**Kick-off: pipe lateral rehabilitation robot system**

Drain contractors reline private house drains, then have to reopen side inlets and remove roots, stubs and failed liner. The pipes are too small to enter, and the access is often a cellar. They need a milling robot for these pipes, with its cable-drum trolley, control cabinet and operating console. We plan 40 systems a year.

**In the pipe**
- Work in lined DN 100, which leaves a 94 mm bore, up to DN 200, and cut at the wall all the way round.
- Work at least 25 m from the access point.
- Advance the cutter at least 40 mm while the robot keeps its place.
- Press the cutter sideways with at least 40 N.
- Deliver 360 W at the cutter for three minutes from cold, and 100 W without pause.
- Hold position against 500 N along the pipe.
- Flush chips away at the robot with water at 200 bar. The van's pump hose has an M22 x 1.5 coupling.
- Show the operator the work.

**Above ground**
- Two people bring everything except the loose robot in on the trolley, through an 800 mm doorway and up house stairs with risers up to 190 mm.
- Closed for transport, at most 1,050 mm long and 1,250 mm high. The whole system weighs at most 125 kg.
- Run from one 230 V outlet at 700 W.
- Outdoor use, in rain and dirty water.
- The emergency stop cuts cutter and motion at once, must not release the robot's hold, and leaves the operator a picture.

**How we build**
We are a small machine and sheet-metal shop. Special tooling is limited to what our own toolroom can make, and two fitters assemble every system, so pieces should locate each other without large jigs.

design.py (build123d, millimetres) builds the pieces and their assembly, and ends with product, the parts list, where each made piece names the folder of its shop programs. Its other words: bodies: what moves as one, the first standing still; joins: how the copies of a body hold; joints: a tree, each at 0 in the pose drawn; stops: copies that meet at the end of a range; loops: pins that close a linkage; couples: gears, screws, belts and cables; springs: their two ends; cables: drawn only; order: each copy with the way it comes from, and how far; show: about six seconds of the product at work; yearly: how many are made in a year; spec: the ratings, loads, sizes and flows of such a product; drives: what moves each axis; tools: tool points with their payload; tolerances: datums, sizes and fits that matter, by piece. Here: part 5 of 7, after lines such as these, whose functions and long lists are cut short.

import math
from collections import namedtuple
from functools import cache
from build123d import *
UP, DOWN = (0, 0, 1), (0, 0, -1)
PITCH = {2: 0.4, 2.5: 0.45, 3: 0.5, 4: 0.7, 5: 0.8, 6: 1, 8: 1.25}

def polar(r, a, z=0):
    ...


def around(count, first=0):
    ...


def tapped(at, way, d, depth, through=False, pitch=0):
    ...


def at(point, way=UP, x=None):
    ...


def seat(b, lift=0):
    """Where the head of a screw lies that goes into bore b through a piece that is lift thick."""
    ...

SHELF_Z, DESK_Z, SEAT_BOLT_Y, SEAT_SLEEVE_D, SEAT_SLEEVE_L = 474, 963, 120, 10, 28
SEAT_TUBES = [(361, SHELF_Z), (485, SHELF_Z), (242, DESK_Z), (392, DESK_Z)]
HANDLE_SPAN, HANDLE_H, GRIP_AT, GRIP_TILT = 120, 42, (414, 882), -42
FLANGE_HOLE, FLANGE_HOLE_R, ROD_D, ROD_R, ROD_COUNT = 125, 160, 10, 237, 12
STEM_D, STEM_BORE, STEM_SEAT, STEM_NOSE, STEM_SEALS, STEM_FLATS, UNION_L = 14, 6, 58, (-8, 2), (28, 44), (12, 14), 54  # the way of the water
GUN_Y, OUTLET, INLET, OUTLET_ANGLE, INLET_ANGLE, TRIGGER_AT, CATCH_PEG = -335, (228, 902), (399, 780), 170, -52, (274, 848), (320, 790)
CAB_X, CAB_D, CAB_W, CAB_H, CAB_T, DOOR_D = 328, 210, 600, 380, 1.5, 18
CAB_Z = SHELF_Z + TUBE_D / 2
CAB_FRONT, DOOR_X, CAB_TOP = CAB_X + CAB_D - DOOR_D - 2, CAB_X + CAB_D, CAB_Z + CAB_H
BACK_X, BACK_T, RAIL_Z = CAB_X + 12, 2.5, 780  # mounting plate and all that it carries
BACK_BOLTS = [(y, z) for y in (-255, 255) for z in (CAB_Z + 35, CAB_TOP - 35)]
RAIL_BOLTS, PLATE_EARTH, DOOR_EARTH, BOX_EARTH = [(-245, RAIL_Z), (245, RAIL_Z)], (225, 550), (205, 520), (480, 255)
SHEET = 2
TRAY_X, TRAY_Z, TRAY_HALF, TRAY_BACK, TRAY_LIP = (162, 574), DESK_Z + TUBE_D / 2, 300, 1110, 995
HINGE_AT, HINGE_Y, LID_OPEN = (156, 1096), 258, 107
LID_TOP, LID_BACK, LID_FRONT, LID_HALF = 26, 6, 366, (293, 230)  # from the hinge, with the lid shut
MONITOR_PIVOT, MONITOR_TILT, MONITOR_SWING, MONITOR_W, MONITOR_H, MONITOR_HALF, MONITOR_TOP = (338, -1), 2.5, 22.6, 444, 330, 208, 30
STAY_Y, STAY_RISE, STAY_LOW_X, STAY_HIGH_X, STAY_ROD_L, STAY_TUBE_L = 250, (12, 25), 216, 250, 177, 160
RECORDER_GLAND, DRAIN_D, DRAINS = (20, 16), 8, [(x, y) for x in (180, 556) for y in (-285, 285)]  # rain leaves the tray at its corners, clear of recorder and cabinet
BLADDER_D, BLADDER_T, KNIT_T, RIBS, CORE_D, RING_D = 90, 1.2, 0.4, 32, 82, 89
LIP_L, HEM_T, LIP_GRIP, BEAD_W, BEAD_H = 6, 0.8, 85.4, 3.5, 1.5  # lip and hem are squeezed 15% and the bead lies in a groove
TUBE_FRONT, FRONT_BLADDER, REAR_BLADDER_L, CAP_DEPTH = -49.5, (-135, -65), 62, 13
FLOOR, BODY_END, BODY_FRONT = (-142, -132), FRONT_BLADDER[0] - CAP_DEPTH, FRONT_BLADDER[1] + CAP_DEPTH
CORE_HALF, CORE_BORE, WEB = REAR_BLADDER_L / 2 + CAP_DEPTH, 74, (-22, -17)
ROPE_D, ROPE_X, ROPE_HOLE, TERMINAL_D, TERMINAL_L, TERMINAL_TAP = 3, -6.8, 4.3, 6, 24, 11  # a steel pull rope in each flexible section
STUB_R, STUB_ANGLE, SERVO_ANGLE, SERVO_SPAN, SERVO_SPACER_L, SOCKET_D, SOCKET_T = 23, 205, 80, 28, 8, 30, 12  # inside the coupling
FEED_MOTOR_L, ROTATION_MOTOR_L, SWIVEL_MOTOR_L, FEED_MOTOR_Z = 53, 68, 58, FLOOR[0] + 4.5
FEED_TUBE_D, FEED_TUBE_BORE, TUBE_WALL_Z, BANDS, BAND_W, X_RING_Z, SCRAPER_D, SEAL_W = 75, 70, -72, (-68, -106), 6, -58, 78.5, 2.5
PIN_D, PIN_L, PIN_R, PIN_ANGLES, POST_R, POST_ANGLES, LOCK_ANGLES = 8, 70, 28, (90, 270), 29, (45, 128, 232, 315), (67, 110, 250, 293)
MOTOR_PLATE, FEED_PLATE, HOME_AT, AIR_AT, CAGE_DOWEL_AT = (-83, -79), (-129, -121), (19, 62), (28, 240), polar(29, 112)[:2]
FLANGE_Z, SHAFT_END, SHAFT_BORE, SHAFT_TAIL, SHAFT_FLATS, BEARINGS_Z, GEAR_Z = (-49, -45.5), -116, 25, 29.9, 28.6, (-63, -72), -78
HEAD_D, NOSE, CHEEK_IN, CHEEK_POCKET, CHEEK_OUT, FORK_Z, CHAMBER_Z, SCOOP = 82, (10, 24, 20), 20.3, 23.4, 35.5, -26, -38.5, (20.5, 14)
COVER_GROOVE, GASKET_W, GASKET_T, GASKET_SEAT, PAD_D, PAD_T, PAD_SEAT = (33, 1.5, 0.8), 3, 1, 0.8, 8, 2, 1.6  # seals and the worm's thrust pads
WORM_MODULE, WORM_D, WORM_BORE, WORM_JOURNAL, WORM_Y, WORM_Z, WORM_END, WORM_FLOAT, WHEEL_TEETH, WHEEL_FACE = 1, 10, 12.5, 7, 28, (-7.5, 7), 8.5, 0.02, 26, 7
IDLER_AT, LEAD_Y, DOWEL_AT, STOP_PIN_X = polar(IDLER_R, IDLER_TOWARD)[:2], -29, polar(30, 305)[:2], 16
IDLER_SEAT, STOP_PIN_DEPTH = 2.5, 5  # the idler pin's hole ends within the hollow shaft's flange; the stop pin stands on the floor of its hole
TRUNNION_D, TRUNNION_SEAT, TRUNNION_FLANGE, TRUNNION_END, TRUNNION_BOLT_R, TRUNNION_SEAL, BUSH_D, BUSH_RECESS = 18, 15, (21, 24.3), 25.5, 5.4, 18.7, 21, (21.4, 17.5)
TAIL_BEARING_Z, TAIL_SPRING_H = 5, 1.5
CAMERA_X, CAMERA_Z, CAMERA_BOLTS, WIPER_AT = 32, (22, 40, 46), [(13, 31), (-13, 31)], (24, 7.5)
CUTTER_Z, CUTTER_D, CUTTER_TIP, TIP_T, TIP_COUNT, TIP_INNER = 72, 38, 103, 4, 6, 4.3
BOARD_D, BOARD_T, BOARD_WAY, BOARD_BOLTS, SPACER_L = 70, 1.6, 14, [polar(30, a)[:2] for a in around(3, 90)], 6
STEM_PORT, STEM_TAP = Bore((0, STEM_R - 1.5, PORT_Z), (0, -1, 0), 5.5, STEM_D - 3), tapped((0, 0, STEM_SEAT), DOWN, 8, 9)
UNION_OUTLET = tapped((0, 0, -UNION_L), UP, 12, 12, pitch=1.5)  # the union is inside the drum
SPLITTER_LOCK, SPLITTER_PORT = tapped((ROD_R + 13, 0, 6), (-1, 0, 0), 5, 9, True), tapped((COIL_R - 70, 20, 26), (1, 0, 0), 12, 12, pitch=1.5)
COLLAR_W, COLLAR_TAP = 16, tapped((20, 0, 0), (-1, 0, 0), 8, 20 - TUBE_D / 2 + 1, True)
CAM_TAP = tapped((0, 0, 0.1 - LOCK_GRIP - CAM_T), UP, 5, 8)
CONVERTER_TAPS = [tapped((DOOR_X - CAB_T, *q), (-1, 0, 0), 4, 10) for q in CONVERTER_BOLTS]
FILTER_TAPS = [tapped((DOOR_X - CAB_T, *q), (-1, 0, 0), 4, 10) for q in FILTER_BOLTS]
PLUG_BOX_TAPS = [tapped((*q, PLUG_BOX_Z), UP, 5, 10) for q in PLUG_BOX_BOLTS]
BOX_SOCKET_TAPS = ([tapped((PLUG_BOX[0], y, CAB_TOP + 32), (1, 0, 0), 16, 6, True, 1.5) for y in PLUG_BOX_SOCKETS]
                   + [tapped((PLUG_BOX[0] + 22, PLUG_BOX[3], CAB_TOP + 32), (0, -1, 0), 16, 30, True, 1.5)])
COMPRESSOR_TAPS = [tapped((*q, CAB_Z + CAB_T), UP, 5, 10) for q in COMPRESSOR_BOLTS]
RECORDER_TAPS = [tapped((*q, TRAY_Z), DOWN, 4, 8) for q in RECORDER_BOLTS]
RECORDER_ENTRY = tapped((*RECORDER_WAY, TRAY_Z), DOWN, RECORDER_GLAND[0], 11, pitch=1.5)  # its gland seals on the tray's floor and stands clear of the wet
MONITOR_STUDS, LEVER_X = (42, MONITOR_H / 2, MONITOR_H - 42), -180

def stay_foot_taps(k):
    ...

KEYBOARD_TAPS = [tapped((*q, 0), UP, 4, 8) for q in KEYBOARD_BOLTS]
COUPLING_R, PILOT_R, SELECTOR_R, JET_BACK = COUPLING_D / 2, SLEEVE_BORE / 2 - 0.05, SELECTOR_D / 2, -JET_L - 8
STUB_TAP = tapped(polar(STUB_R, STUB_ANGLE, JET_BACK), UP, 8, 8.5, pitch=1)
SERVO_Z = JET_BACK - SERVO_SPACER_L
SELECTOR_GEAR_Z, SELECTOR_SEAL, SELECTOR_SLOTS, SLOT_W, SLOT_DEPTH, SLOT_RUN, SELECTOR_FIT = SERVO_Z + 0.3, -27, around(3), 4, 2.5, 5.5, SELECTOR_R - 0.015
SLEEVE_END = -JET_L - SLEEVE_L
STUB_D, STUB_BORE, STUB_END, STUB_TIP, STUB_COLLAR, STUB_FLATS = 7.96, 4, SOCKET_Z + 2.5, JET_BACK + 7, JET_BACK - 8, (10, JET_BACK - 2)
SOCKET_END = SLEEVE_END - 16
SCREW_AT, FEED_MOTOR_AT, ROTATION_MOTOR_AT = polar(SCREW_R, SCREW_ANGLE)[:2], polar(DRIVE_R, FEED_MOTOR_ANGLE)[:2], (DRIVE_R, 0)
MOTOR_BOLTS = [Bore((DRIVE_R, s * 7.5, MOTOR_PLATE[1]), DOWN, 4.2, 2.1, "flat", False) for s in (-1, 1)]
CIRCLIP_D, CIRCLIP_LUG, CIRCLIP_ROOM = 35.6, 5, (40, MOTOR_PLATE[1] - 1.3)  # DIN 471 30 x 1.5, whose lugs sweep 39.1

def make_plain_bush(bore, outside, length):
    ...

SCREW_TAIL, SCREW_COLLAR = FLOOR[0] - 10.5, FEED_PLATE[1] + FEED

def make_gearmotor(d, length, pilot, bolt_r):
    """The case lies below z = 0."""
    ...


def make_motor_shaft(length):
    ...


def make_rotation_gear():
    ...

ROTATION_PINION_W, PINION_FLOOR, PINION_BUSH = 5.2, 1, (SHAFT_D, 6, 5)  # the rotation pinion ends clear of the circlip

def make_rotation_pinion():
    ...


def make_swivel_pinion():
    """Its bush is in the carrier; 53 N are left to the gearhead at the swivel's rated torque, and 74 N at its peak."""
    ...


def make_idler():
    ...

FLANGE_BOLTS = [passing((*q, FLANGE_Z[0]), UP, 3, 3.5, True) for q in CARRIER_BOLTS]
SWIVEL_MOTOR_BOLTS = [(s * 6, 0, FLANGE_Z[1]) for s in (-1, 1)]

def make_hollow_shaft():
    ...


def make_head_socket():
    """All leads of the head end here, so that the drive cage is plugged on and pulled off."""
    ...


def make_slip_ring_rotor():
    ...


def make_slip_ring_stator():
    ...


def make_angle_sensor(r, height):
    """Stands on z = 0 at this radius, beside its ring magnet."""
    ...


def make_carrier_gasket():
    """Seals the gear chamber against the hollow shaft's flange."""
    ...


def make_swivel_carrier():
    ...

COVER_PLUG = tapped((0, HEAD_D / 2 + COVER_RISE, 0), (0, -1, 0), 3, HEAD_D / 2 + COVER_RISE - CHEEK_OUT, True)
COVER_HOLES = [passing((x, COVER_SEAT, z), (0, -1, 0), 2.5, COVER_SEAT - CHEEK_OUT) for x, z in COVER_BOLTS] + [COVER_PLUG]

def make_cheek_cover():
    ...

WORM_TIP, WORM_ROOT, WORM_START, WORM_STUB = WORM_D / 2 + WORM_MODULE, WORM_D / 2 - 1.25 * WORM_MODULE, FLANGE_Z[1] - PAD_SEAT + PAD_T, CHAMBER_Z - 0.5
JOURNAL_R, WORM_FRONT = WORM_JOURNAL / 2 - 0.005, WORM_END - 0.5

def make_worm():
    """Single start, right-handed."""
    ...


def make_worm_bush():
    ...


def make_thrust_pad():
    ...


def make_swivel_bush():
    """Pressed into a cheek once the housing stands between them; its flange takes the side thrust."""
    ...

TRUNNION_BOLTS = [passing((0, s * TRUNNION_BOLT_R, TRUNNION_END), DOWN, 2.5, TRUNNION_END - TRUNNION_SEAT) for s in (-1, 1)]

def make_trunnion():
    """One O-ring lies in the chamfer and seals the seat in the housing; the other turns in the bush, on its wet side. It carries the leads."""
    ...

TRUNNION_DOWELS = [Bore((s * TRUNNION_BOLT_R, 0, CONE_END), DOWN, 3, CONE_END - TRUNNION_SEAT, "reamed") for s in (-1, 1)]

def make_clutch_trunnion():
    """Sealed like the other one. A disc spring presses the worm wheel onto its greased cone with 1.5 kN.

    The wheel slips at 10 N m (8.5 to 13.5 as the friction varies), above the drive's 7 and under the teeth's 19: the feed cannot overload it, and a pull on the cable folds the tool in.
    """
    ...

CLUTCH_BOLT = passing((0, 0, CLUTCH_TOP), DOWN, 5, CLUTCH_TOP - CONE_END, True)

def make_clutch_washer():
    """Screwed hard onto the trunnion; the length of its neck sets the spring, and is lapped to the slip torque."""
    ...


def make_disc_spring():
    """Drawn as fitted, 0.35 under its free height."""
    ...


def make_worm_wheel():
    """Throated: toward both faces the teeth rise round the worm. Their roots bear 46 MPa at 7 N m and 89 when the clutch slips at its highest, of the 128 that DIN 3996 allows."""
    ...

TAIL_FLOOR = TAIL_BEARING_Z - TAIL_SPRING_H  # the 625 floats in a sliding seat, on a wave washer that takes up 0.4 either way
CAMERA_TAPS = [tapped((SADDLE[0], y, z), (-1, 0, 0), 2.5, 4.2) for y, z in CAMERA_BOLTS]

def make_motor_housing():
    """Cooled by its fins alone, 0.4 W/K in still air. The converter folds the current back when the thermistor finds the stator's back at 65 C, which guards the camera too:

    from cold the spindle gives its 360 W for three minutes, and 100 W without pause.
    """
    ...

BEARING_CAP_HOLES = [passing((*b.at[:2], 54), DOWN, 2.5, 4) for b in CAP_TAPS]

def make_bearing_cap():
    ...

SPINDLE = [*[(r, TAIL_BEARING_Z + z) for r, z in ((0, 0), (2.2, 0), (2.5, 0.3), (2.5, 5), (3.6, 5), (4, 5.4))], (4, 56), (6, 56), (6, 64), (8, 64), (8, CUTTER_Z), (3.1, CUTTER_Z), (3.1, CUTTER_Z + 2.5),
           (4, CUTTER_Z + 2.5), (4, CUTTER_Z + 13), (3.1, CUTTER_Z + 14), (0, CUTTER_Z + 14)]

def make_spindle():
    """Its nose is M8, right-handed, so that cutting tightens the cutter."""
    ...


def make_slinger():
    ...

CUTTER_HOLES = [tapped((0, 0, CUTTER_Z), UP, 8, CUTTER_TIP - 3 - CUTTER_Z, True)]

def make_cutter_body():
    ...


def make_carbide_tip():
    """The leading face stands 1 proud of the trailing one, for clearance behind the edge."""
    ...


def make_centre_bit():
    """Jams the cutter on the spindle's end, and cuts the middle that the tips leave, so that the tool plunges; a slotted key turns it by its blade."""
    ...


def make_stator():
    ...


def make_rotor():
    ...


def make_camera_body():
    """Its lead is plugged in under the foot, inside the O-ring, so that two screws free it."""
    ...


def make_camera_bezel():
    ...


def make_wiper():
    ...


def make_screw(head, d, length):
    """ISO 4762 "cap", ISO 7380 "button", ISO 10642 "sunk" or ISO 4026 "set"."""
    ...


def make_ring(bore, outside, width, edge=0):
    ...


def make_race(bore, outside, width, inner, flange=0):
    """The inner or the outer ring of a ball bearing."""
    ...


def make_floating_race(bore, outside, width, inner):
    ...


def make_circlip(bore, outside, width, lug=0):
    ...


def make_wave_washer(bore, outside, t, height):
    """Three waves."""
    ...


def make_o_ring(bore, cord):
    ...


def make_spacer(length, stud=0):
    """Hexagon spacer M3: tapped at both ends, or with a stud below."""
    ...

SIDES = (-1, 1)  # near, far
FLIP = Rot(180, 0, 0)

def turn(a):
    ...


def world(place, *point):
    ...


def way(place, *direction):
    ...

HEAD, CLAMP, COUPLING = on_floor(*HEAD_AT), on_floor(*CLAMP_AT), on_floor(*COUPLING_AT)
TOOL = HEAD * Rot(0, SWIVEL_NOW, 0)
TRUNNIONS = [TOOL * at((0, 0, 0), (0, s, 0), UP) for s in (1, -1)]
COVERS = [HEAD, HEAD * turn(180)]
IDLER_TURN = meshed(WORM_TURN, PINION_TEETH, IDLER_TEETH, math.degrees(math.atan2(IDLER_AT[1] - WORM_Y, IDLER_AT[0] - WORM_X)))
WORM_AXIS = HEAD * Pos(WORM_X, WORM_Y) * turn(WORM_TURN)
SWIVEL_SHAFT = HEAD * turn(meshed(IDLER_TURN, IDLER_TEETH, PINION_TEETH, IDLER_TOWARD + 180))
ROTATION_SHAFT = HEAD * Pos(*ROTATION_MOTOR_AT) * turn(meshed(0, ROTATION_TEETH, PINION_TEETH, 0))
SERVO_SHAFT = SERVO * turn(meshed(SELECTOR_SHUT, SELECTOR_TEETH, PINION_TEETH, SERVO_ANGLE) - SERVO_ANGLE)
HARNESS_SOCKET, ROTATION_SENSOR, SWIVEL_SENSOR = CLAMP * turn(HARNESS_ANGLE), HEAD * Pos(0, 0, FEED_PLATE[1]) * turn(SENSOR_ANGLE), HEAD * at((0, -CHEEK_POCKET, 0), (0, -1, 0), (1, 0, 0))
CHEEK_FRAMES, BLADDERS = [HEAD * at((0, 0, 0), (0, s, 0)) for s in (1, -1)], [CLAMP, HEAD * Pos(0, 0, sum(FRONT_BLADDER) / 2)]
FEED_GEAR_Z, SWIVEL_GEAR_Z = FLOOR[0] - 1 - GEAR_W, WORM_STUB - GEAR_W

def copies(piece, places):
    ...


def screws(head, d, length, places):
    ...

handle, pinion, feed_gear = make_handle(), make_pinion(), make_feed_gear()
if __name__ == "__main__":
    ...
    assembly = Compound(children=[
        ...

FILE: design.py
        *copies(make_spacer(MOTOR_PLATE[0] - FEED_PLATE[1]), [HEAD * Pos(polar(POST_R, a, FEED_PLATE[1])) for a in POST_ANGLES]),  # Cage post
        *screws("button", 3, 10, [HEAD * Pos(polar(POST_R, a, MOTOR_PLATE[1])) for a in POST_ANGLES]),  # Motor plate screw
        *screws("button", 3, 14, [HEAD * Pos(polar(POST_R, a, FEED_PLATE[0])) * FLIP for a in POST_ANGLES]),  # Feed plate screw
        HEAD * Pos(*CAGE_DOWEL_AT, MOTOR_PLATE[0]) * make_ring(0, 6, 16, 0.6),  # Cage dowel-1
        HEAD * Pos(*ROTATION_MOTOR_AT, MOTOR_PLATE[0]) * turn(90) * make_gearmotor(19, ROTATION_MOTOR_L, 10, 7.5),  # Rotation gearmotor-1
        ROTATION_SHAFT * Pos(0, 0, MOTOR_PLATE[0]) * make_motor_shaft(TUBE_WALL_Z - 0.6 - PINION_FLOOR - MOTOR_PLATE[0]),  # Rotation motor shaft-1
        *screws("cap", 2, 6, [HEAD * seat(b, -b.depth) for b in MOTOR_BOLTS]),  # Rotation motor screw

        ROTATION_SHAFT * Pos(0, 0, TUBE_WALL_Z - 0.5 - ROTATION_PINION_W) * make_rotation_pinion(),  # Rotation pinion-1
        SWIVEL_SHAFT * Pos(0, 0, SWIVEL_GEAR_Z) * make_swivel_pinion(),  # Swivel pinion-1
        *copies(make_plain_bush(*PINION_BUSH), [HEAD * Pos(*ROTATION_MOTOR_AT, TUBE_WALL_Z), HEAD * Pos(0, 0, CHAMBER_Z)]),  # Pinion bush
        *copies(pinion, [WORM_AXIS * Pos(0, 0, SWIVEL_GEAR_Z), SERVO_SHAFT * Pos(0, 0, SELECTOR_GEAR_Z - SERVO_Z)]),  # Pinion
        HEAD * Pos(0, 0, GEAR_Z) * make_rotation_gear(),  # Rotation gear-1
        HEAD * Pos(0, 0, GEAR_Z - 1.5) * make_circlip(SHAFT_FLATS, CIRCLIP_D, 1.5, CIRCLIP_LUG),  # Circlip-1
        HEAD * Pos(0, 0, BEARINGS_Z[0]) * make_race(35, 47, 7, True),  # Rotation bearing inner-1
        HEAD * Pos(0, 0, BEARINGS_Z[0]) * make_race(35, 47, 7, False),  # Rotation bearing outer-1
        HEAD * Pos(0, 0, BEARINGS_Z[1]) * make_race(30, 42, 7, True),  # Gear bearing inner-1
        HEAD * Pos(0, 0, BEARINGS_Z[1]) * make_race(30, 42, 7, False),  # Gear bearing outer-1
        HEAD * Pos(0, 0, TUBE_FRONT - 5.8) * make_ring(38, 47, 5),  # Rotation seal-1
        HEAD * make_hollow_shaft(),  # Hollow shaft-1
        HEAD * make_head_socket(),  # Head socket-1
        HEAD * Pos(0, 0, SHAFT_END - 2) * make_ring(25, 28, 2),  # Rotation magnet-1
        ROTATION_SENSOR * make_angle_sensor(14.4, 4.6),  # Rotation sensor-1
        HEAD * make_slip_ring_rotor(),  # Slip ring rotor-1
        HEAD * make_slip_ring_stator(),  # Slip ring stator-1
        *screws("sunk", 3, 10, [HEAD * seat(b) for b in FLANGE_BOLTS]),  # Flange screw
        HEAD * Pos(*DOWEL_AT, FLANGE_Z[0] + 0.5) * make_ring(0, 3, 8, 0.3),  # Flange dowel-1
        HEAD * Pos(0, 0, FLANGE_Z[0]) * make_gearmotor(16, SWIVEL_MOTOR_L, 6, 6),  # Swivel gearmotor-1
        SWIVEL_SHAFT * Pos(0, 0, FLANGE_Z[0]) * make_motor_shaft(WORM_STUB - 0.1 - PINION_FLOOR - FLANGE_Z[0]),  # Swivel motor shaft-1
        *screws("cap", 2, 5, [HEAD * Pos(*q[:2], q[2] - 2.1) for q in SWIVEL_MOTOR_BOLTS]),  # Swivel motor screw
        HEAD * Pos(*IDLER_AT, SWIVEL_GEAR_Z) * turn(IDLER_TURN) * make_idler(),  # Idler-1
        HEAD * Pos(*IDLER_AT, FLANGE_Z[1] - IDLER_SEAT + 0.2) * make_ring(0, 4, 16, 0.4),  # Idler pin-1
        WORM_AXIS * make_worm(),  # Worm-1
        WORM_AXIS * make_worm_bush(),  # Worm bush-1
        *copies(make_thrust_pad(), [WORM_AXIS * Pos(0, 0, z) for z in (FLANGE_Z[1] - PAD_SEAT, WORM_FRONT + WORM_FLOAT)]),  # Thrust pad
        WORM_AXIS * Pos(0, 0, WORM_FRONT + WORM_FLOAT + PAD_T + 6) * make_screw("set", 5, 6),  # Worm adjuster-1
        HEAD * Pos(0, 0, FLANGE_Z[1] + GASKET_SEAT - GASKET_T) * make_carrier_gasket(),  # Carrier gasket-1
        HEAD * make_swivel_carrier(),  # Swivel carrier-1
        HEAD * Pos(STOP_PIN_X, 0, FORK_Z - STOP_PIN_DEPTH) * make_ring(0, 5, 8, 0.5),  # Stop pin-1
        *copies(make_swivel_bush(), CHEEK_FRAMES),  # Swivel bush
        SWIVEL_SENSOR * make_angle_sensor(12.1, 5),  # Swivel sensor-1
        *copies(make_cheek_cover(), COVERS),  # Cheek cover
        *copies(make_o_ring(COVER_GROOVE[0] - 1, 1), [cover * at((0, CHEEK_OUT + COVER_GROOVE[2] / 2, 0), (0, 1, 0)) for cover in COVERS]),  # Cover O-ring
        *screws("cap", 2.5, 6, [cover * seat(b) for cover in COVERS for b in COVER_HOLES[:4]]),  # Cover screw
        *screws("set", 3, 4, [cover * seat(COVER_PLUG, -1) for cover in COVERS]),  # Grease plug
        TRUNNIONS[0] * make_worm_wheel(),  # Worm wheel-1
        TRUNNIONS[0] * make_clutch_trunnion(),  # Clutch trunnion-1
        TRUNNIONS[0] * make_disc_spring(),  # Clutch spring-1
        TRUNNIONS[0] * make_clutch_washer(),  # Clutch washer-1
        TRUNNIONS[1] * make_trunnion(),  # Trunnion-1
        *copies(make_o_ring(15.5, 1.5), [q * Pos(0, 0, TRUNNION_SEAL + 1) for q in TRUNNIONS]),  # Trunnion O-ring
        *copies(make_o_ring(16, 1), [q * Pos(0, 0, TRUNNION_SEAT + 0.45) for q in TRUNNIONS]),  # Seat O-ring
        TRUNNIONS[0] * seat(CLUTCH_BOLT) * make_screw("sunk", 5, 30),  # Worm wheel screw-1
        *copies(make_ring(0, 3, 20, 0.3), [TRUNNIONS[0] * Pos(*b.at[:2], TRUNNION_SEAT - 4) for b in TRUNNION_DOWELS]),  # Worm wheel dowel
        *screws("cap", 2.5, 16, [TRUNNIONS[1] * seat(b) for b in TRUNNION_BOLTS]),  # Trunnion screw
        TRUNNIONS[1] * Pos(0, 0, TRUNNION_END) * make_ring(16, 21, 2.5),  # Swivel magnet-1
        TOOL * make_motor_housing(),  # Motor housing-1
        TOOL * make_stator(),  # Spindle stator-1
        TOOL * make_rotor(),  # Spindle rotor-1
        TOOL * make_spindle(),  # Spindle-1
        TOOL * Pos(0, 0, TAIL_BEARING_Z) * make_floating_race(5, 16, 5, True),  # Tail bearing inner-1
        TOOL * Pos(0, 0, TAIL_BEARING_Z) * make_floating_race(5, 16, 5, False),  # Tail bearing outer-1
        TOOL * Pos(0, 0, TAIL_FLOOR - 0.1) * make_wave_washer(12.4, 15.8, 0.2, TAIL_SPRING_H + 0.2),  # Tail spring-1
        *copies(make_race(8, 22, 7, True), [TOOL * Pos(0, 0, z) for z in (42, 49)]),  # Spindle bearing inner
        *copies(make_race(8, 22, 7, False), [TOOL * Pos(0, 0, z) for z in (42, 49)]),  # Spindle bearing outer
        TOOL * make_bearing_cap(),  # Bearing cap-1
        TOOL * Pos(0, 0, 46) * make_o_ring(32.5, 1.5),  # Cap O-ring-1
        *screws("cap", 2.5, 8, [TOOL * seat(b) for b in BEARING_CAP_HOLES]),  # Bearing cap screw
        TOOL * Pos(0, 0, 56) * make_circlip(18, 23, 1),  # Spindle circlip-1
        TOOL * Pos(0, 0, 57) * make_ring(12, 22, 4),  # Spindle seal-1
        TOOL * make_slinger(),  # Slinger-1
        TOOL * make_cutter_body(),  # Cutter body-1
        TOOL * make_centre_bit(),  # Cutter lock screw-1
        *copies(make_carbide_tip(), [TOOL * turn(a) for a in around(TIP_COUNT)]),  # Carbide tip
        TOOL * make_camera_body(),  # Front camera-1
        TOOL * make_camera_bezel(),  # Camera bezel-1
        TOOL * Pos(CAMERA_X + 1, 0, CAMERA_Z[2] - 1.5) * make_ring(0, 9, 1.5),  # Camera window-1
        TOOL * Pos(*WIPER_AT, CAMERA_Z[2]) * make_wiper(),  # Wiper-1
        *screws("cap", 2.5, 6, [TOOL * seat(b, 2.5) for b in CAMERA_TAPS]),  # Camera screw
    ])


# ================================================================ product
ALU, ALU_SHEET, STAINLESS, FREE_STAINLESS, GEAR_STEEL, BRONZE = "aluminium 6061-T6", "aluminium 5052-H32", "stainless steel 304", "stainless steel 303", "alloy steel 42CrMo4", "phosphor bronze"
LIME, GREEN, DARK_GREEN, BLACK, RUBBER, BRIGHT = "#8fd04c paint", "#3f9136 paint", "#2d6a2b paint", "black plastic", "black rubber", "aluminium"


def n(name, *numbers):
    """Copies by number: n("Pin") is the first, n("Pin", 4) the first four, n("Pin", 3, 4) the third to the fourth."""
    first, last = (1, *numbers, 1)[:2] if len(numbers) < 2 else numbers
    return [f"{name}-{k}" for k in range(first, last + 1)]


def made(name, material, finish, **more):
    return {name: {"folder": name.lower().replace(" ", "_"), "material": material, "finish": finish, **more}}


def bought(names, what, finish=None, material=None, grams=None, **more):
    finish = finish or ("stainless steel" if what.startswith("ISO") else None)  # A2 fasteners
    given = {k: v for k, v in dict(finish=finish, material=material, grams=grams).items() if v}
    return {name: {"bought": what, **given, **more} for name in names.split(", ")}


def locked(size):
    return f"{size}, thread lock"


def thread(male, d, z0, z1, pitch=None):
    return {"male": male, "d": d, "pitch": pitch or PITCH[d], "from": [0, 0, z0], "to": [0, 0, z1]}


def taps(bores, male=False):
    return [{"male": male, "d": b.d, "pitch": b.pitch, "from": list(b.at), "to": list(Vector(b.at) + Vector(b.way) * b.depth)} for b in bores]


def motor_taps(r):
    return taps([tapped((s * r, 0, 0), DOWN, 2, 5) for s in SIDES])


def stay_foot(name, k):
    return bought(name, f"gas spring bracket, {STAY_RISE[k]} high", "stainless steel", STAINLESS, threads=taps(stay_foot_taps(k)))


def put(what, direction=None, travel=60, **more):
    what = [c for w in what for c in ([w] if isinstance(w, str) else w)] if not isinstance(what, str) else [what]
    return {"put": what, **({"from": list(direction), "travel": travel} if direction else {}), **more}


def group(name, *steps):
    return {"group": name, "steps": list(steps)}


def hinge(name, on, place, axis=UP, point=(0, 0, 0), moves=None, **more):
    return {"name": name, "type": "hinge", "on": on, "moves": moves or name, "at": world(place, *point), "axis": way(place, *axis), **more}


def slide(name, on, place, limits, axis=UP, moves=None, **more):
    return {**hinge(name, on, place, axis, moves=moves, **more), "type": "slide", "range": limits}


GUN_UNIT, COUPLER_UNIT, CAMERA_UNIT = "high-pressure trigger gun 310 bar with swivel", "quick coupler G3/8 with plug M22x1.5", "colour camera 24 V with LED ring and wiper motor"
FEED_MOTOR, ROTATION_MOTOR = "DC motor 16 mm 24 V 6 W with 44:1 gearhead and encoder, 0.2 N m", "DC motor 19 mm 24 V 8 W with 546:1 gearhead, 2 N m"
SWIVEL_MOTOR, SPINDLE_MOTOR = "DC motor 16 mm 24 V 6 W with 186:1 gearhead, 0.9 N m, ball bearings for 80 N radial", "frameless sensorless brushless motor 35 x 28, 40 V 360 W 15000 rpm, potted, with thermistor"
UNION_UNIT, DRUM_RING_UNIT = "flanged rotary union for water, 250 bar, with ball bearings", "slip ring with two air channels, 3 x 15 A, 8 x 2 A and 2 x video"
SERVO_UNIT, HEAD_RING_UNIT = "multi-turn servo 24 V with CAN, 0.3 N m", "capsule slip ring, 3 x 10 A, 10 x 2 A and video, with plug and harness"
PLUG_UNIT = "moulded hybrid plug M30x1.5 for power, data, video, air and water, with bend guard and rope anchor"
CAP_THREAD = [thread(False, CORE_D, LIP_L, CAP_DEPTH - 2, 1)]
PIECES = {
    **made("Near side plate", ALU, LIME), **made("Far side plate", ALU, LIME), **made("Cross tube", STAINLESS, "stainless steel"),
    **made("Seat tube", STAINLESS, "stainless steel"),
    **made("Tube plug", STAINLESS, "stainless steel"), **made("Axle bracket", STAINLESS, "stainless steel"), **made("Axle", STAINLESS, "stainless steel"),
    **made("Star hub", "brass C360", "brass"),
    **made("Star plate", "mild steel S235", "zinc steel"), **made("Wheel pin", FREE_STAINLESS, "stainless steel"), **made("Axle cap", FREE_STAINLESS, "stainless steel"),
    **made("Drum flange", ALU, DARK_GREEN), **made("Tie rod", STAINLESS, "stainless steel"), **made("Drum hub", ALU, "#202022 anodised aluminium"),
    **made("Hub mount", ALU, "#202022 anodised aluminium"), **made("Far hub mount", ALU, "#202022 anodised aluminium"),
    **made("Drag ring", "felt", "dark grey felt"), **made("Retainer arm", STAINLESS, "stainless steel"), **made("Retainer bar", STAINLESS, "stainless steel"),
    **made("Retainer spring", STAINLESS, "stainless steel"),
    **made("Near guide arm", STAINLESS, "stainless steel"), **made("Far guide arm", STAINLESS, "stainless steel"), **made("Guide rod", STAINLESS, "stainless steel"),
    **made("Fairlead half", "acetal (POM)", BLACK),
    **made("Fascia", ALU_SHEET, "#e8e8e8 paint"), **made("Gun holder", STAINLESS, "stainless steel"), **made("Mounting plate", "galvanised steel DX51D", "zinc steel"),
    **made("Console tray", "steel DC01", GREEN), **made("Console lid", "steel DC01", GREEN), **made("Control panel", ALU_SHEET, BRIGHT), **made("Panel post", ALU, BRIGHT),
    **made("Jet body", "stainless steel 316", "stainless steel", threads=taps([STUB_TAP])), **made("Coupling sleeve", ALU, BRIGHT), **made("Hose clamp half", ALU, BRIGHT),
    **made("Clamp core", ALU, BRIGHT, threads=[thread(True, CORE_D, s * (CORE_HALF - 7), s * CORE_HALF, 1) for s in SIDES]),
    **made("Front body", ALU, BRIGHT, threads=[thread(True, CORE_D, BODY_END, BODY_END + 7, 1), thread(True, CORE_D, FRONT_BLADDER[1] + LIP_L, BODY_FRONT, 1)]),
    **made("Clamp cap", ALU, BRIGHT, threads=CAP_THREAD), **made("Gear cap", ALU, BRIGHT, threads=CAP_THREAD),
    **made("Front ring", ALU, BRIGHT, threads=CAP_THREAD),
    **made("Rear bladder", "rubber NR", RUBBER), **made("Front bladder", "rubber NR", RUBBER), **made("Node board", "FR4", "green"),
    **made("Feed gear", GEAR_STEEL, "steel"), **made("Pinion", GEAR_STEEL, "steel"), **made("Rotation gear", GEAR_STEEL, "steel"), **made("Idler", BRONZE, "bronze"),
    **made("Rotation pinion", GEAR_STEEL, "steel"), **made("Feed tube", STAINLESS, "chrome"), **made("Feed plate", ALU, BRIGHT), **made("Motor plate", ALU, BRIGHT),
    **made("Hollow shaft", FREE_STAINLESS, "stainless steel"), **made("Worm", GEAR_STEEL, "steel"), **made("Worm bush", BRONZE, "bronze"), **made("Swivel bush", BRONZE, "bronze"),
    **made("Trunnion", "stainless steel 316", "stainless steel"),
    **made("Swivel carrier", ALU, BRIGHT), **made("Cheek cover", ALU, BRIGHT), **made("Motor housing", ALU, BRIGHT), **made("Bearing cap", ALU, BRIGHT),
    **made("Slinger", ALU, "#202022 anodised aluminium"),
    **made("Thrust pad", BRONZE, "bronze"), **made("Carrier gasket", "rubber NBR", RUBBER),
    **made("Water stem", "stainless steel 316", "stainless steel", threads=[thread(True, 12, *STEM_NOSE, 1), *taps([STEM_TAP])]),
    **made("Seat sleeve", STAINLESS, "stainless steel"),
    **made("Spindle", "stainless steel 420", "stainless steel", threads=[thread(True, 8, CUTTER_Z + 2.5, CUTTER_Z + 14)]),
    **made("Cutter body", "steel C45", "blackened steel", threads=taps(CUTTER_HOLES)),
    **made("Selector", BRONZE, "bronze"), **made("Water stub", "stainless steel 316", "stainless steel", threads=[thread(True, 8, JET_BACK + 1.5, STUB_TIP, 1)]),
    **made("Stay beam", "galvanised steel DX51D", "zinc steel"), **made("Plug box gasket", "rubber EPDM", RUBBER),
    **made("Rope yoke", STAINLESS, "stainless steel"), **made("Valve ring", "acetal (POM)", "white plastic", flexible=True), **made("Swivel pinion", GEAR_STEEL, "steel"),
    **made("Clutch trunnion", "stainless steel 316", "stainless steel"), **made("Clutch washer", FREE_STAINLESS, "stainless steel"),

    **bought("Tube screw", locked("ISO10642 M6x20")), **bought("Wheel screw, Mount screw, Frame screw", locked("ISO10642 M5x16")), **bought("Axle screw", locked("ISO10642 M8x20")),
    **bought("Rod screw", locked("ISO4762 M5x16")),
    **bought("Hub screw", locked("ISO7380 M5x16")), **bought("Hub nut, Frame nut, Earth nut, Fascia nut", "ISO4032 M5"), **bought("Blanking screw", "ISO4762 M5x6"),
    **bought("Hub unit screw", locked("ISO4762 M4x10")), **bought("Stem screw", locked("ISO4017 M8x12")), **bought("Stem lock screw", locked("ISO4026 M6x12")),
    **bought("Fairlead screw", "ISO4762 M5x35"), **bought("Fairlead nut", locked("ISO4032 M5")), **bought("Beam nut", "CLINCH M5"),
    **bought("Grip screw", "ISO7380 M6x14"), **bought("Handle screw, Plate screw", "ISO7380 M6x10"), **bought("Holder screw", "ISO7380 M5x8"),
    **bought("Inlet screw", "ISO7380 M3x8"), **bought("Inlet nut", "ISO4032 M3"),
    **bought("Door screw, Post screw, Stay screw", locked("ISO7380 M4x10")), **bought("Cabinet screw, Beam screw, Fascia screw", locked("ISO7380 M5x10")),
    **bought("Rail screw, Monitor screw, Earth screw", "ISO7380 M4x6"), **bought("Seat screw", "ISO4762 M6x35"),
    **bought("Console screw, Hinge screw, Lid screw, Lanyard screw, Resistor screw", "ISO7380 M4x8"), **bought("Lanyard nut", "ISO4032 M4"), **bought("Tray nut", "CLINCH M6"),
    **bought("Plate nut", "CLINCH M4"), **bought("Cam screw", locked("ISO7380 M5x6")),
    **bought("Coupling screw", locked("ISO4762 M3x30"), "blackened steel"), **bought("Servo screw", locked("ISO4762 M3x6")),
    **bought("Ring lock screw", locked("ISO4026 M3x3"), "blackened steel"), **bought("Worm adjuster", "ISO4026 M5x6, thread seal"),
    **bought("Cutter lock screw", "screw-in centre bit M8 with two-edged carbide point", "steel", "steel", threads=[thread(True, 8, CUTTER_TIP - 2, SPINDLE[-1][1])]),
    **bought("Jet plug", "ISO4026 M5x4, thread seal"), **bought("Clamp screw", locked("ISO4762 M3x12")), **bought("Grease plug", "ISO4026 M3x4, thread seal", "blackened steel"),
    **bought("Board screw", locked("ISO7380 M3x6")),
    **bought("Feed motor screw, Rotation motor screw", locked("ISO4762 M2x6")), **bought("Swivel motor screw", locked("ISO4762 M2x5")),
    **bought("Lead screw lock nut", locked("ISO4032 M4")),
    **bought("Feed tube screw", locked("ISO10642 M3x8")), **bought("Flange screw", locked("ISO10642 M3x10")), **bought("Motor plate screw", locked("ISO7380 M3x10")),
    **bought("Feed plate screw", locked("ISO7380 M3x14")),
    **bought("Cover screw, Camera screw", locked("ISO4762 M2.5x6"), "blackened steel"), **bought("Bearing cap screw", locked("ISO4762 M2.5x8"), "blackened steel"),
    **bought("Trunnion screw", locked("ISO4762 M2.5x16")), **bought("Cage dowel", "ISO2338 6x16"), **bought("Stop pin", "ISO2338 5x8"),
    **bought("Worm wheel screw", locked("ISO10642 M5x30")), **bought("Flange dowel", "ISO2338 3x8"), **bought("Worm wheel dowel", "ISO2338 3x20"),
    **bought("Idler pin", "ISO2338 4x16"), **bought("Home magnet", "MAGNET 4x2"),
    **bought("Coupling O-ring", "ORING 57.5x1.5"), **bought("Trunnion O-ring", "ORING 15.5x1.5"), **bought("Cap O-ring", "ORING 32.5x1.5"), **bought("Nose O-ring", "ORING 6x1.5"),
    **bought("Port O-ring", "ORING 4x1"), **bought("Seat O-ring", "ORING 16x1"), **bought("Cover O-ring", "ORING 32x1"), **bought("Stem O-ring", "ORING 11.5x1.5"),
    **bought("Selector O-ring", "ORING 21.5x1.5"), **bought("Jet body O-ring", "ORING 23.5x1.5"),
    **bought("Stub O-ring", "ORING 6x1"), **bought("Stub collar O-ring", "ORING 8x1"), **bought("Socket O-ring", "ORING 31.5x1.5"),
    **bought("Feed seal", "X-ring 75 x 2", RUBBER, "rubber NBR"), **bought("Scraper", "rod scraper 75 x 78.5 x 2.5", RUBBER, "TPU"),
    **bought("Guide pin", "hardened dowel pin ISO 8734, 8 x 70", "steel", "bearing steel 100Cr6"), **bought("Bearing spacer", "ground spacer ring 4 x 6.5 x 2", "steel", "steel"),
    **bought("Pin bush", "sintered bronze bush 8 x 10 x 8", "bronze", "sintered bronze"), **bought("Pinion bush", "sintered bronze bush 4 x 6 x 5", "bronze", "sintered bronze"),
    **bought("Worm wheel", "throated worm wheel, module 1, 26 teeth, aluminium bronze CuAl10Ni, taper-bored to order", "bronze", "bronze"),
    **bought("Clutch spring", "disc spring DIN 2093 A 20, 20 x 10.2 x 1.1, free height 1.55", "blackened steel", "spring steel"),
    **bought("Tail spring", "wave washer for bearing 625, 12.4 x 15.8 x 0.2, free height 2.4, 15 N", "steel", "spring steel", flexible=True),
    **bought("Lock pad", "nylon thread pad 2.4 x 0.6 for M3 set screw", "white plastic", "PA6"),
    **bought("Drum bearing inner, Drum bearing outer", "BEARING 6005"), **bought("Tail bearing inner, Tail bearing outer", "BEARING 625"),
    **bought("Rotation bearing inner, Rotation bearing outer", "thin-section ball bearing 6807, 35 x 47 x 7, stainless", "stainless steel", "stainless steel 420", 14),
    **bought("Gear bearing inner, Gear bearing outer", "thin-section ball bearing 6806, 30 x 42 x 7, stainless", "stainless steel", "stainless steel 420", 12),
    **bought("Screw bearing inner, Screw bearing outer", "flanged ball bearing F624, 4 x 13 x 5, stainless", "stainless steel", "stainless steel 420"),
    **bought("Spindle bearing inner, Spindle bearing outer", "angular-contact ball bearing 708, 8 x 22 x 7, preloaded pair, stainless", "stainless steel", "stainless steel 420"),
    **bought("Rotation seal", "shaft seal 38 x 47 x 5 with wiper lip", RUBBER, "rubber NBR"),
    **bought("Spindle seal", "double-lip shaft seal 12 x 22 x 4", RUBBER, "rubber FKM"),
    **bought("Circlip", "circlip DIN 471 30 x 1.5", "blackened steel", "spring steel", flexible=True),
    **bought("Spindle circlip", "circlip DIN 472 22 x 1", "blackened steel", "spring steel", flexible=True),
    **bought("Guide band", "split guide band 75 x 77 x 6", "brown plastic", "PTFE", flexible=True),
    **bought("Wheel rim", "wheel 125 x 40, solid rubber, plain bore 15", BLACK, "PP", 120),
    **bought("Tyre", "wheel 125 x 40, solid rubber, plain bore 15", "#8fa3b0 rubber", "rubber", 380),
    **bought("Hub gland", "cable gland M20x1.5 with sealing ring", "chrome", "brass", threads=[thread(True, 20, 0, -9, 1.5)]), **bought("Mount cap", "snap-in sealing cap 48", BLACK, "LDPE"),
    **bought("Hub water fitting", "crimp hose tail M14x1.5 with sealing ring", "stainless steel", STAINLESS, threads=[thread(True, 14, 0, -14, 1.5)]),
    **bought("Drum water fitting", "crimp hose tail M12x1.5 with sealing ring", "brass", "brass", threads=[thread(True, 12, 0, -11.5, 1.5)]),
    **bought("Water union", UNION_UNIT, "stainless steel", STAINLESS, threads=taps([UNION_OUTLET])),
    **bought("Union rotor", UNION_UNIT, "stainless steel", STAINLESS, threads=[thread(False, 12, STEM_NOSE[0], STEM_NOSE[1] + 2, 1)]),
    **bought("Drum slip ring", DRUM_RING_UNIT, BLACK, ALU, 420), **bought("Slip ring stem", DRUM_RING_UNIT, "stainless steel", STAINLESS, 120),
    **bought("Cable coil", "combination cable 22 mm for power, data, air and water, wound", "#20262a rubber", "TPU", 18000),
    **bought("Cable splitter", "combination cable 22 mm for power, data, air and water, wound", BLACK, "PA6", 250, threads=taps([SPLITTER_LOCK, SPLITTER_PORT])),
    **bought("Splitter screw", locked("ISO4026 M5x8")),
    **bought("Collar", "set collar DIN 705 A25", "stainless steel", STAINLESS, threads=taps([COLLAR_TAP])), **bought("Collar screw", locked("ISO4026 M8x8")),
    **bought("Spring collar", "band clamp 25 with spring post", "stainless steel", STAINLESS),
    **bought("Spring anchor", "spring anchor M5", "stainless steel", STAINLESS, threads=[thread(True, 5, 0, -8)]),
    **bought("Air barb", "bulkhead hose barb M10x1", "chrome", "brass", threads=[thread(True, 10, 0, -10, 1)]),
    **bought("Barb nut", "lock nut M10x1", "chrome", "brass", threads=[thread(False, 10, 0, 4, 1)]),
    **bought("Handle", "bow handle 120 mm, M6", BLACK, ALU, 85, threads=taps([tapped((s * HANDLE_SPAN / 2, 0, 0), UP, 6, 11) for s in SIDES])),
    **bought("Gun body", GUN_UNIT, BLACK, "PA6-GF30", 480, threads=taps([tapped((*OUTLET, 0), polar(-1, OUTLET_ANGLE), 16.66, 12, pitch=1.337)])),
    **bought("Gun trigger", GUN_UNIT, BLACK, "PA6-GF30", 25), **bought("Gun catch", GUN_UNIT, "#b81f2a plastic", "PA6", 5),
    **bought("Gun coupler", COUPLER_UNIT, "#2f7fd6 plastic", "PA6", 140, threads=[thread(True, 16.66, 0, -10, 1.337)]),
    **bought("Gun nipple", COUPLER_UNIT, "brass", "brass", threads=[thread(True, 22, 30, 44, 1.5)]),
    **bought("Gun swivel", GUN_UNIT, "stainless steel", STAINLESS, threads=[thread(True, 22, 42, 56, 1.5)]),
    **bought("Hose nut", "high-pressure hose end M22x1.5", BLACK, "PA6", 60, threads=[thread(False, 22, 0, 14, 1.5)]),
    **bought("Hose ferrule", "high-pressure hose end M22x1.5", "zinc steel", "steel"),
    **bought("Enclosure", "steel enclosure 600 x 380 x 210, openings cut to order", GREEN, "steel",
             threads=taps([tapped((BACK_X, *q), (-1, 0, 0), 6, 10) for q in BACK_BOLTS]
                          + [tapped((x, s * SEAT_BOLT_Y, CAB_Z), UP, 6, 7.5) for x, _ in SEAT_TUBES[:2] for s in SIDES])
             + taps([tapped((*BOX_EARTH, CAB_Z + CAB_T + 3), UP, 5, 7)], True)),
    **bought("Cabinet door", "lift-off door for enclosure 600 x 380", GREEN, "steel", threads=taps([tapped((DOOR_X - CAB_T - 3, *DOOR_EARTH), (-1, 0, 0), 5, 7)], True)),
    **bought("Lock insert", "double-bit cam lock", "zinc steel", "zinc", threads=taps([CAM_TAP])), **bought("Lock cam", "cam 46 for double-bit lock", "zinc steel", "steel"),
    **bought("Cable clip", "self-adhesive mount with cable tie", "light grey plastic", "PA6"),
    **bought("Door lock", "double-bit cam lock", "#dcdcdc plastic", "PA6", 45, threads=[thread(True, 20, 0, -16, 1.5)]),
    **bought("Lock nut", "lock nut M20x1.5", "zinc steel", "steel", threads=[thread(False, 20, 0, 4, 1.5)]),
    **bought("Mains inlet", "locking inlet 230 V 16 A with sealing lid and watertight plug, IP65", BLACK, "PA6 V0", 45),
    **bought("Mains switch", "two-pole switch 230 V 16 A, IP65, 22 mm mount", BLACK, "PA6", 60, threads=[thread(True, 22, 0, -10, 1)]),
    **bought("Mains filter", "mains filter 230 V 10 A", "zinc steel", "steel", 350, threads=taps(FILTER_TAPS)),
    **bought("Spindle converter", "frequency converter 48 V to 40 V three-phase, 15 A", BRIGHT, ALU, 3200, threads=taps(CONVERTER_TAPS)),
    **bought("Plug box", "connector housing for the console's leads", BLACK, ALU, 1100, threads=taps(PLUG_BOX_TAPS + BOX_SOCKET_TAPS)),
    **bought("Console connector", "sealed panel connector M16x1.5 with plug, IP67", "chrome", "brass", 35, threads=[thread(True, 16, 0, -6, 1.5)]),
    **bought("Drum socket", "sealed hybrid panel socket M32x1.5 for power, data, video and air, IP67", BLACK, "PA6 V0", 60, threads=[thread(True, 32, 0, -14.5, 1.5)]),
    **bought("Drum plug", "sealed hybrid plug M32x1.5 with union nut", BLACK, "PA6 V0", 50, threads=[thread(False, 32, 0, 7, 1.5)]),
    **bought("Drum socket nut", "lock nut M32x1.5", BLACK, "PA6", threads=[thread(False, 32, 0, 5, 1.5)]),
    **bought("Air gland", "cable gland M16x1.5 with sealing ring", "grey plastic", "PA6", threads=[thread(True, 16, 0, -8, 1.5)]),
    **bought("Air gland nut", "lock nut M16x1.5", "grey plastic", "PA6", threads=[thread(False, 16, 0, 4, 1.5)]),
    **bought("Circuit breaker", "electronic circuit breaker 24 V, six channels of 1 to 10 A", "light grey plastic", "PA6 V0", 150),
    **bought("Compressor relay", "solid-state motor relay 24 V 10 A with soft start, 8 A current limit and free-wheel diode", "grey plastic", "PA6 V0", 90),
    **bought("Compressor", "oil-free compressor 24 V 90 W 3 bar", BRIGHT, ALU, 2900, threads=taps(COMPRESSOR_TAPS)),
    **bought("DIN rail", "top-hat rail 35 x 7.5", "zinc steel", "steel"),
    **bought("Residual-current breaker", "RCBO 230 V 10 A 30 mA", "light grey plastic", "PA6 V0", 220),
    **bought("Stop relay", "two-channel safety relay 24 V", "yellow plastic", "PA6 V0", 200),
    **bought("Large grommet", "grommet 32", RUBBER, "rubber EPDM"), **bought("Grommet", "grommet 16", RUBBER, "rubber EPDM"),
    **bought("Rope terminal", "swaged terminal with M4 inside thread, on stainless wire rope 3 mm 7 x 19", "stainless steel", "stainless steel 316", threads=[thread(False, 4, 0, TERMINAL_TAP)]),

    **bought("Rope screw", locked("ISO4762 M4x12")), **bought("Yoke bush", "thin-walled cable bush 13", BLACK, "PA6"),
    **bought("End clamp", "DIN rail end clamp 8 mm, screw clip", "grey plastic", "PA6 V0"),
    **bought("Contactor", "DC contactor 48 V 25 A with two make and two break contacts, 24 V coil", "grey plastic", "PA6 V0", 480),
    **bought("Brake resistor", "aluminium-cased resistor 3.3 ohm 60 W", BRIGHT, ALU, 110), **bought("PLC", "PLC 24 V with CAN", "dark grey plastic", "PA6 V0", 450),
    **bought("Supply 24 V", "power supply 230 V to 24 V 20 A", "light grey plastic", "PA6 V0", 900),
    **bought("Supply 48 V", "power supply 230 V to 48 V 12 A", "light grey plastic", "PA6 V0", 1700),
    **bought("Air valves", "valve block 24 V, two channels, each with regulator, pressure sensor and manual vent", "blue plastic", "PA6", 520),
    **bought("Video recorder", "video recorder 24 V 15 W", "dark grey paint", ALU, 1300, threads=taps(RECORDER_TAPS + [RECORDER_ENTRY])),
    **bought("Recorder gland", "cable gland M20x1.5 for two leads, with sealing ring and thread seal", "grey plastic", "PA6", threads=[thread(True, RECORDER_GLAND[0], 0, -10, 1.5)]),
    **bought("Keyboard", "sealed metal keyboard", "stainless steel", STAINLESS, 750, threads=taps(KEYBOARD_TAPS)),
    **bought("Joystick", "two-axis Hall joystick, 22 mm mount", BLACK, "PA6", 70, threads=[thread(True, 22, 0, -10, 1)]),
    **bought("Knob base", "potentiometer 10k, 22 mm mount", "chrome", "PA6", 30, threads=[thread(True, 22, 0, -10, 1)]),
    **bought("Knob", "potentiometer 10k, 22 mm mount", BLACK, "PA6", 6),
    **bought("Emergency stop button", "emergency stop button, two NC contacts, 22 mm mount", "#d8322a plastic", "PA6", 45, threads=[thread(True, 22, 0, -10, 1)]),
    **bought("Panel nut", "lock nut M22x1", BLACK, "PA6", threads=[thread(False, 22, 0, 4, 1)]),
    **bought("Hinge leaf", "cranked lid hinge", "stainless steel", STAINLESS,
             threads=taps([tapped((TRAY_X[0] + SHEET - HINGE_AT[0], s * 13, -18), (1, 0, 0), 4, 5) for s in SIDES])),
    **bought("Hinge arm", "cranked lid hinge", "stainless steel", STAINLESS, threads=taps([tapped((35, s * 11, LID_TOP - SHEET), DOWN, 4, 4.5) for s in SIDES])),
    **bought("Latch body, Latch knob", "press-in spring plunger 5 mm", "stainless steel", STAINLESS),
    **bought("Latch keeper", "press-in strike plate", "stainless steel", STAINLESS),
    **bought("Monitor", "open-frame monitor 19 inch 24 V 30 W", "#2c2c2e paint", "steel", 4300,
             threads=taps([tapped((MONITOR_TOP - x, s * (MONITOR_W / 2 - 7), -14.5), UP, 4, 6) for s in SIDES for x in MONITOR_STUDS]
                          + [tapped((0, s * MONITOR_HALF, 0), (0, -s, 0), 8, 12) for s in SIDES] + [tapped((LEVER_X, -MONITOR_HALF, 2), (0, 1, 0), 6, 12)])),
    **bought("Monitor glass", "open-frame monitor 19 inch 24 V 30 W", "#55534f plastic", "glass", 290),
    **bought("Monitor gasket", "open-frame monitor 19 inch 24 V 30 W", RUBBER, "foam"),
    **bought("Pivot bracket", "torque hinge 10 N m with thread lock", "blackened steel", "steel",
             threads=taps([tapped((x, 0, LID_TOP - SHEET - MONITOR_PIVOT[1]), DOWN, 4, 6) for x in (-30, -16)])),
    **bought("Pivot stud", "torque hinge 10 N m with thread lock", "blackened steel", "steel", threads=[thread(True, 8, 0, -10)]),
    **bought("Monitor lever", "lever screw M6", "stainless steel", STAINLESS, threads=[thread(True, 6, 0, -10)]),
    **stay_foot("Low stay foot", 0), **stay_foot("High stay foot", 1), **bought("Stay pin", "grooved pin 6 x 12 with head", "stainless steel", STAINLESS),
    **bought("Stay rod, Stay tube", "friction gas spring 6/14, 250 N", "stainless steel", STAINLESS, 55),
    **bought("Selector servo", SERVO_UNIT, BLACK, ALU, 18), **bought("Servo shaft", SERVO_UNIT, "steel", "steel"),
    **bought("Servo spacer", "hexagon spacer M3 x 8 with stud", "brass", "brass", threads=[thread(True, 3, 0, -5), thread(False, 3, 1, SERVO_SPACER_L)]),
    **bought("Jet nozzle", "screw-in jet M5 with ceramic insert 1.5, thread seal", "dark steel", STAINLESS, threads=[thread(True, 5, 0, -5)]),
    **bought("Rear camera", "colour camera 24 V with LEDs, M10x1, thread seal", "blackened steel", STAINLESS, 12, threads=[thread(True, 10, 0, -10, 1)]),
    **bought("Cable socket", "hybrid socket M30x1.5 for power, data, video, air and water at 250 bar", "stainless steel", STAINLESS, 150,
             threads=[thread(True, SOCKET_D, SOCKET_END, SLEEVE_END + 2, 1.5)]),
    **bought("Socket nut", "slotted round nut M30x1.5", "stainless steel", STAINLESS, threads=[thread(False, SOCKET_D, 0, 5, 1.5)]),
    **bought("Cable plug", PLUG_UNIT, "dark grey plastic", "PA6", 70),
    **bought("Union nut", PLUG_UNIT, "blackened steel", STAINLESS, threads=[thread(False, SOCKET_D, SOCKET_END - 3, SOCKET_END + 10, 1.5)]),
    **bought("Rear bladder sleeve", f"elastic knit hose with aramid cords, rubber-coated, 90 to 200 wide, 189 long, gathered to {REAR_BLADDER_L}", RUBBER, "fabric", 25),
    **bought("Front bladder sleeve", f"elastic knit hose with aramid cords, rubber-coated, 90 to 200 wide, 194 long, gathered to {FRONT_BLADDER[1] - FRONT_BLADDER[0]}", RUBBER, "fabric", 28),
    **bought("Harness socket", "keyed hybrid socket, 3 x 10 A, 14 x 2 A and video", BLACK, "PA6 V0", 8),
    **bought("Head socket", "keyed hybrid socket, 3 x 10 A, 10 x 2 A and video", BLACK, "PA6 V0", 5),
    **bought("Rotation sensor, Swivel sensor", "absolute off-axis Hall angle sensor 3.3 V, potted", BLACK, "PA6"),
    **bought("Rotation magnet", "ring magnet 28 x 25 x 2, magnetised across", "nickel", "steel"), **bought("Swivel magnet", "ring magnet 21 x 16 x 2.5, magnetised across", "nickel", "steel"),
    **bought("Rear flexible section", "wire-braided hose 40 mm, fluted, 145 long", "#2b2b2d rubber", "rubber NBR", 190),
    **bought("Front flexible section", "wire-braided hose 40 mm, fluted, 185 long", "#2b2b2d rubber", "rubber NBR", 210),
    **bought("Board spacer", "hexagon spacer M3 x 6 with stud", "brass", "brass", threads=[thread(True, 3, 0, -5), thread(False, 3, 1, SPACER_L)]),
    **bought("Cage post", "hexagon spacer M3 x 38", "stainless steel", STAINLESS, threads=[thread(False, 3, 0, 8), thread(False, 3, 30, 38)]),
    **bought("Air fitting", "banjo fitting M3, thread seal", "brass", "brass", threads=[thread(True, 3, 0, -3)]),
    **bought("Home switch", "Hall limit switch M5", "stainless steel", STAINLESS, threads=[thread(True, 5, 0, -10)]),
    **bought("Feed gearmotor", FEED_MOTOR, "steel", "steel", 55, threads=motor_taps(6)), **bought("Feed motor shaft", FEED_MOTOR, "steel", "steel"),
    **bought("Rotation gearmotor", ROTATION_MOTOR, "steel", "steel", 100, threads=motor_taps(7.5)), **bought("Rotation motor shaft", ROTATION_MOTOR, "steel", "steel"),
    **bought("Swivel gearmotor", SWIVEL_MOTOR, "steel", "steel", 62, threads=motor_taps(6)), **bought("Swivel motor shaft", SWIVEL_MOTOR, "steel", "steel"),
    **bought("Lead screw", "lead screw Tr8x1.5 with bronze nut", "stainless steel", STAINLESS, threads=[thread(True, 4, SCREW_TAIL, FEED_GEAR_Z)]),
    **bought("Lead nut", "lead screw Tr8x1.5 with bronze nut", "bronze", BRONZE, threads=[thread(True, 12, *FEED_PLATE, 1)]),
    **bought("Slip ring rotor", HEAD_RING_UNIT, BLACK, "PA6", 10), **bought("Slip ring stator", HEAD_RING_UNIT, BLACK, "PA6", 30),
    **bought("Spindle stator", SPINDLE_MOTOR, "copper", "copper", 115), **bought("Spindle rotor", SPINDLE_MOTOR, "steel", "steel", 48),
    **bought("Carbide tip", "brazing tip, tungsten carbide", "dark steel", "steel"),
    **bought("Front camera", CAMERA_UNIT, BLACK, ALU, 22), **bought("Camera bezel", CAMERA_UNIT, "stainless steel", STAINLESS, 18),
    **bought("Camera window", CAMERA_UNIT, "clear", "glass", 0.3), **bought("Wiper", CAMERA_UNIT, "steel", STAINLESS, 0.4),
}

STAR_NAMES, ROBOT_LINKS = ("near star", "far star"), ("frame", "rear clamp", "front clamp")
BODIES = {
    "frame": [],
    **{name: [f"Star hub-{k + 1}", f"Star plate-{k + 1}", f"Star plate-{k + 3}", *n("Wheel pin", 3 * k + 1, 3 * k + 3), *n("Wheel screw", 3 * k + 1, 3 * k + 3),
              *n("Wheel screw", 3 * k + 7, 3 * k + 9)] for k, name in enumerate(STAR_NAMES)},
    **{f"wheel {k}": [f"Wheel rim-{k}", f"Tyre-{k}"] for k in range(1, 7)},
    "drum": [*n("Drum flange", 2), *n("Tie rod", ROD_COUNT), *n("Rod screw", 2 * ROD_COUNT), *n("Drum hub", 2), *n("Hub screw", 12), *n("Hub nut", 12), *n("Drum bearing inner", 2),
             *n("Drum water fitting", 2),
             "Drum slip ring-1", "Water union-1", *n("Hub unit screw", 6), "Cable coil-1", "Cable splitter-1", "Splitter screw-1"],
    "retainer": [*n("Retainer arm", 2), "Retainer bar-1", "Spring anchor-1"],
    "fairlead": [*n("Fairlead half", 2), *n("Fairlead screw", 2), *n("Fairlead nut", 2)],
    "trigger": ["Gun trigger-1", "Gun catch-1"],
    "door": ["Cabinet door-1", "Door lock-1", "Lock nut-1", "Mains inlet-1", "Mains switch-1", "Panel nut-8", *n("Inlet screw", 2), *n("Inlet nut", 2), "Spindle converter-1", "Mains filter-1", *n("Door screw", 6),
             "Earth nut-2", *n("Cable clip", 4)],
    "lock": ["Lock insert-1", "Lock cam-1", "Cam screw-1"],
    "lid": ["Console lid-1", *n("Hinge arm", 2), *n("Lid screw", 10), "Latch body-1", *n("Pivot bracket", 2), "High stay foot-1", "Stay pin-2", "Handle-5",
            *n("Handle screw", 5, 6)],
    "latch": ["Latch knob-1"],
    "monitor": ["Monitor-1", "Monitor glass-1", "Monitor gasket-1", *n("Monitor screw", 6), *n("Pivot stud", 2), "Monitor lever-1"],
    "stay rod": ["Stay rod-1"],
    "stay tube": ["Stay tube-1"],
    "selector": ["Selector-1", "Selector O-ring-1", "Valve ring-1"],
    "selector servo": ["Servo shaft-1", "Pinion-2"],
    "rear clamp": ["Clamp core-1", "Rear bladder-1", "Rear bladder sleeve-1", *n("Clamp cap", 2), *n("Board spacer", 3), "Node board-1", *n("Board screw", 3),
                   *n("Rope yoke", 2), *n("Yoke bush", 2), *n("Rope terminal", 2, 3), *n("Rope screw", 2, 3),
                   "Harness socket-1", "Air fitting-1", *n("Hose clamp half", 3, 6), *n("Clamp screw", 3, 6), "Front flexible section-1"],
    "front clamp": ["Front body-1", "Front bladder-1", "Front bladder sleeve-1", "Front ring-1", *n("Ring lock screw", 6), *n("Lock pad", 6), "Gear cap-1", "Scraper-1", "Feed seal-1",
                    "Rope terminal-1", "Rope screw-1",
                    *n("Guide band", 2), "Feed gearmotor-1", *n("Feed motor screw", 2), *n("Screw bearing outer", 2), "Home switch-1", "Air fitting-2", *n("Guide pin", 2),
                    *n("Hose clamp half", 2), *n("Clamp screw", 2)],
    "feed motor": ["Feed motor shaft-1", "Feed gear-1"],
    "feed screw": ["Lead screw-1", "Feed gear-2", "Lead screw lock nut-1", *n("Screw bearing inner", 2), "Bearing spacer-1"],
    "feed tube": ["Feed tube-1", "Feed plate-1", *n("Pin bush", 2), "Lead nut-1", "Home magnet-1", *n("Feed tube screw", 4), "Motor plate-1", *n("Cage post", 4), "Cage dowel-1",
                  *n("Motor plate screw", 4), *n("Feed plate screw", 4), "Rotation gearmotor-1", *n("Rotation motor screw", 2), "Pinion bush-1", "Rotation bearing outer-1",
                  "Gear bearing outer-1", "Rotation seal-1", "Slip ring stator-1", "Rotation sensor-1"],
    "rotation motor": ["Rotation motor shaft-1", "Rotation pinion-1"],
    "carrier": ["Hollow shaft-1", "Rotation gear-1", "Circlip-1", "Rotation bearing inner-1", "Gear bearing inner-1", "Slip ring rotor-1", "Head socket-1", "Rotation magnet-1",
                *n("Flange screw", 6), "Flange dowel-1", "Swivel gearmotor-1", *n("Swivel motor screw", 2), "Idler pin-1", "Pinion bush-2", "Worm bush-1", *n("Thrust pad", 2), "Worm adjuster-1",
                "Carrier gasket-1", "Swivel carrier-1", "Stop pin-1", *n("Swivel bush", 2), "Swivel sensor-1", *n("Cheek cover", 2), *n("Cover O-ring", 2), *n("Cover screw", 8),
                *n("Grease plug", 2)],
    "swivel motor": ["Swivel motor shaft-1", "Swivel pinion-1"],
    "idler": ["Idler-1"],
    "worm": ["Worm-1", "Pinion-1"],
    "motor housing": ["Motor housing-1", "Worm wheel-1", "Trunnion-1", *n("Trunnion O-ring", 2), "Worm wheel screw-1", *n("Worm wheel dowel", 2), *n("Trunnion screw", 2),
                      "Clutch trunnion-1", "Clutch spring-1", "Clutch washer-1", "Tail spring-1",
                      "Swivel magnet-1", "Spindle stator-1", "Tail bearing outer-1", *n("Spindle bearing outer", 2), "Bearing cap-1", "Cap O-ring-1", *n("Bearing cap screw", 4),
                      "Spindle seal-1", "Spindle circlip-1", *n("Seat O-ring", 2), "Port O-ring-3", "Front camera-1", "Camera bezel-1", "Camera window-1", *n("Camera screw", 2)],
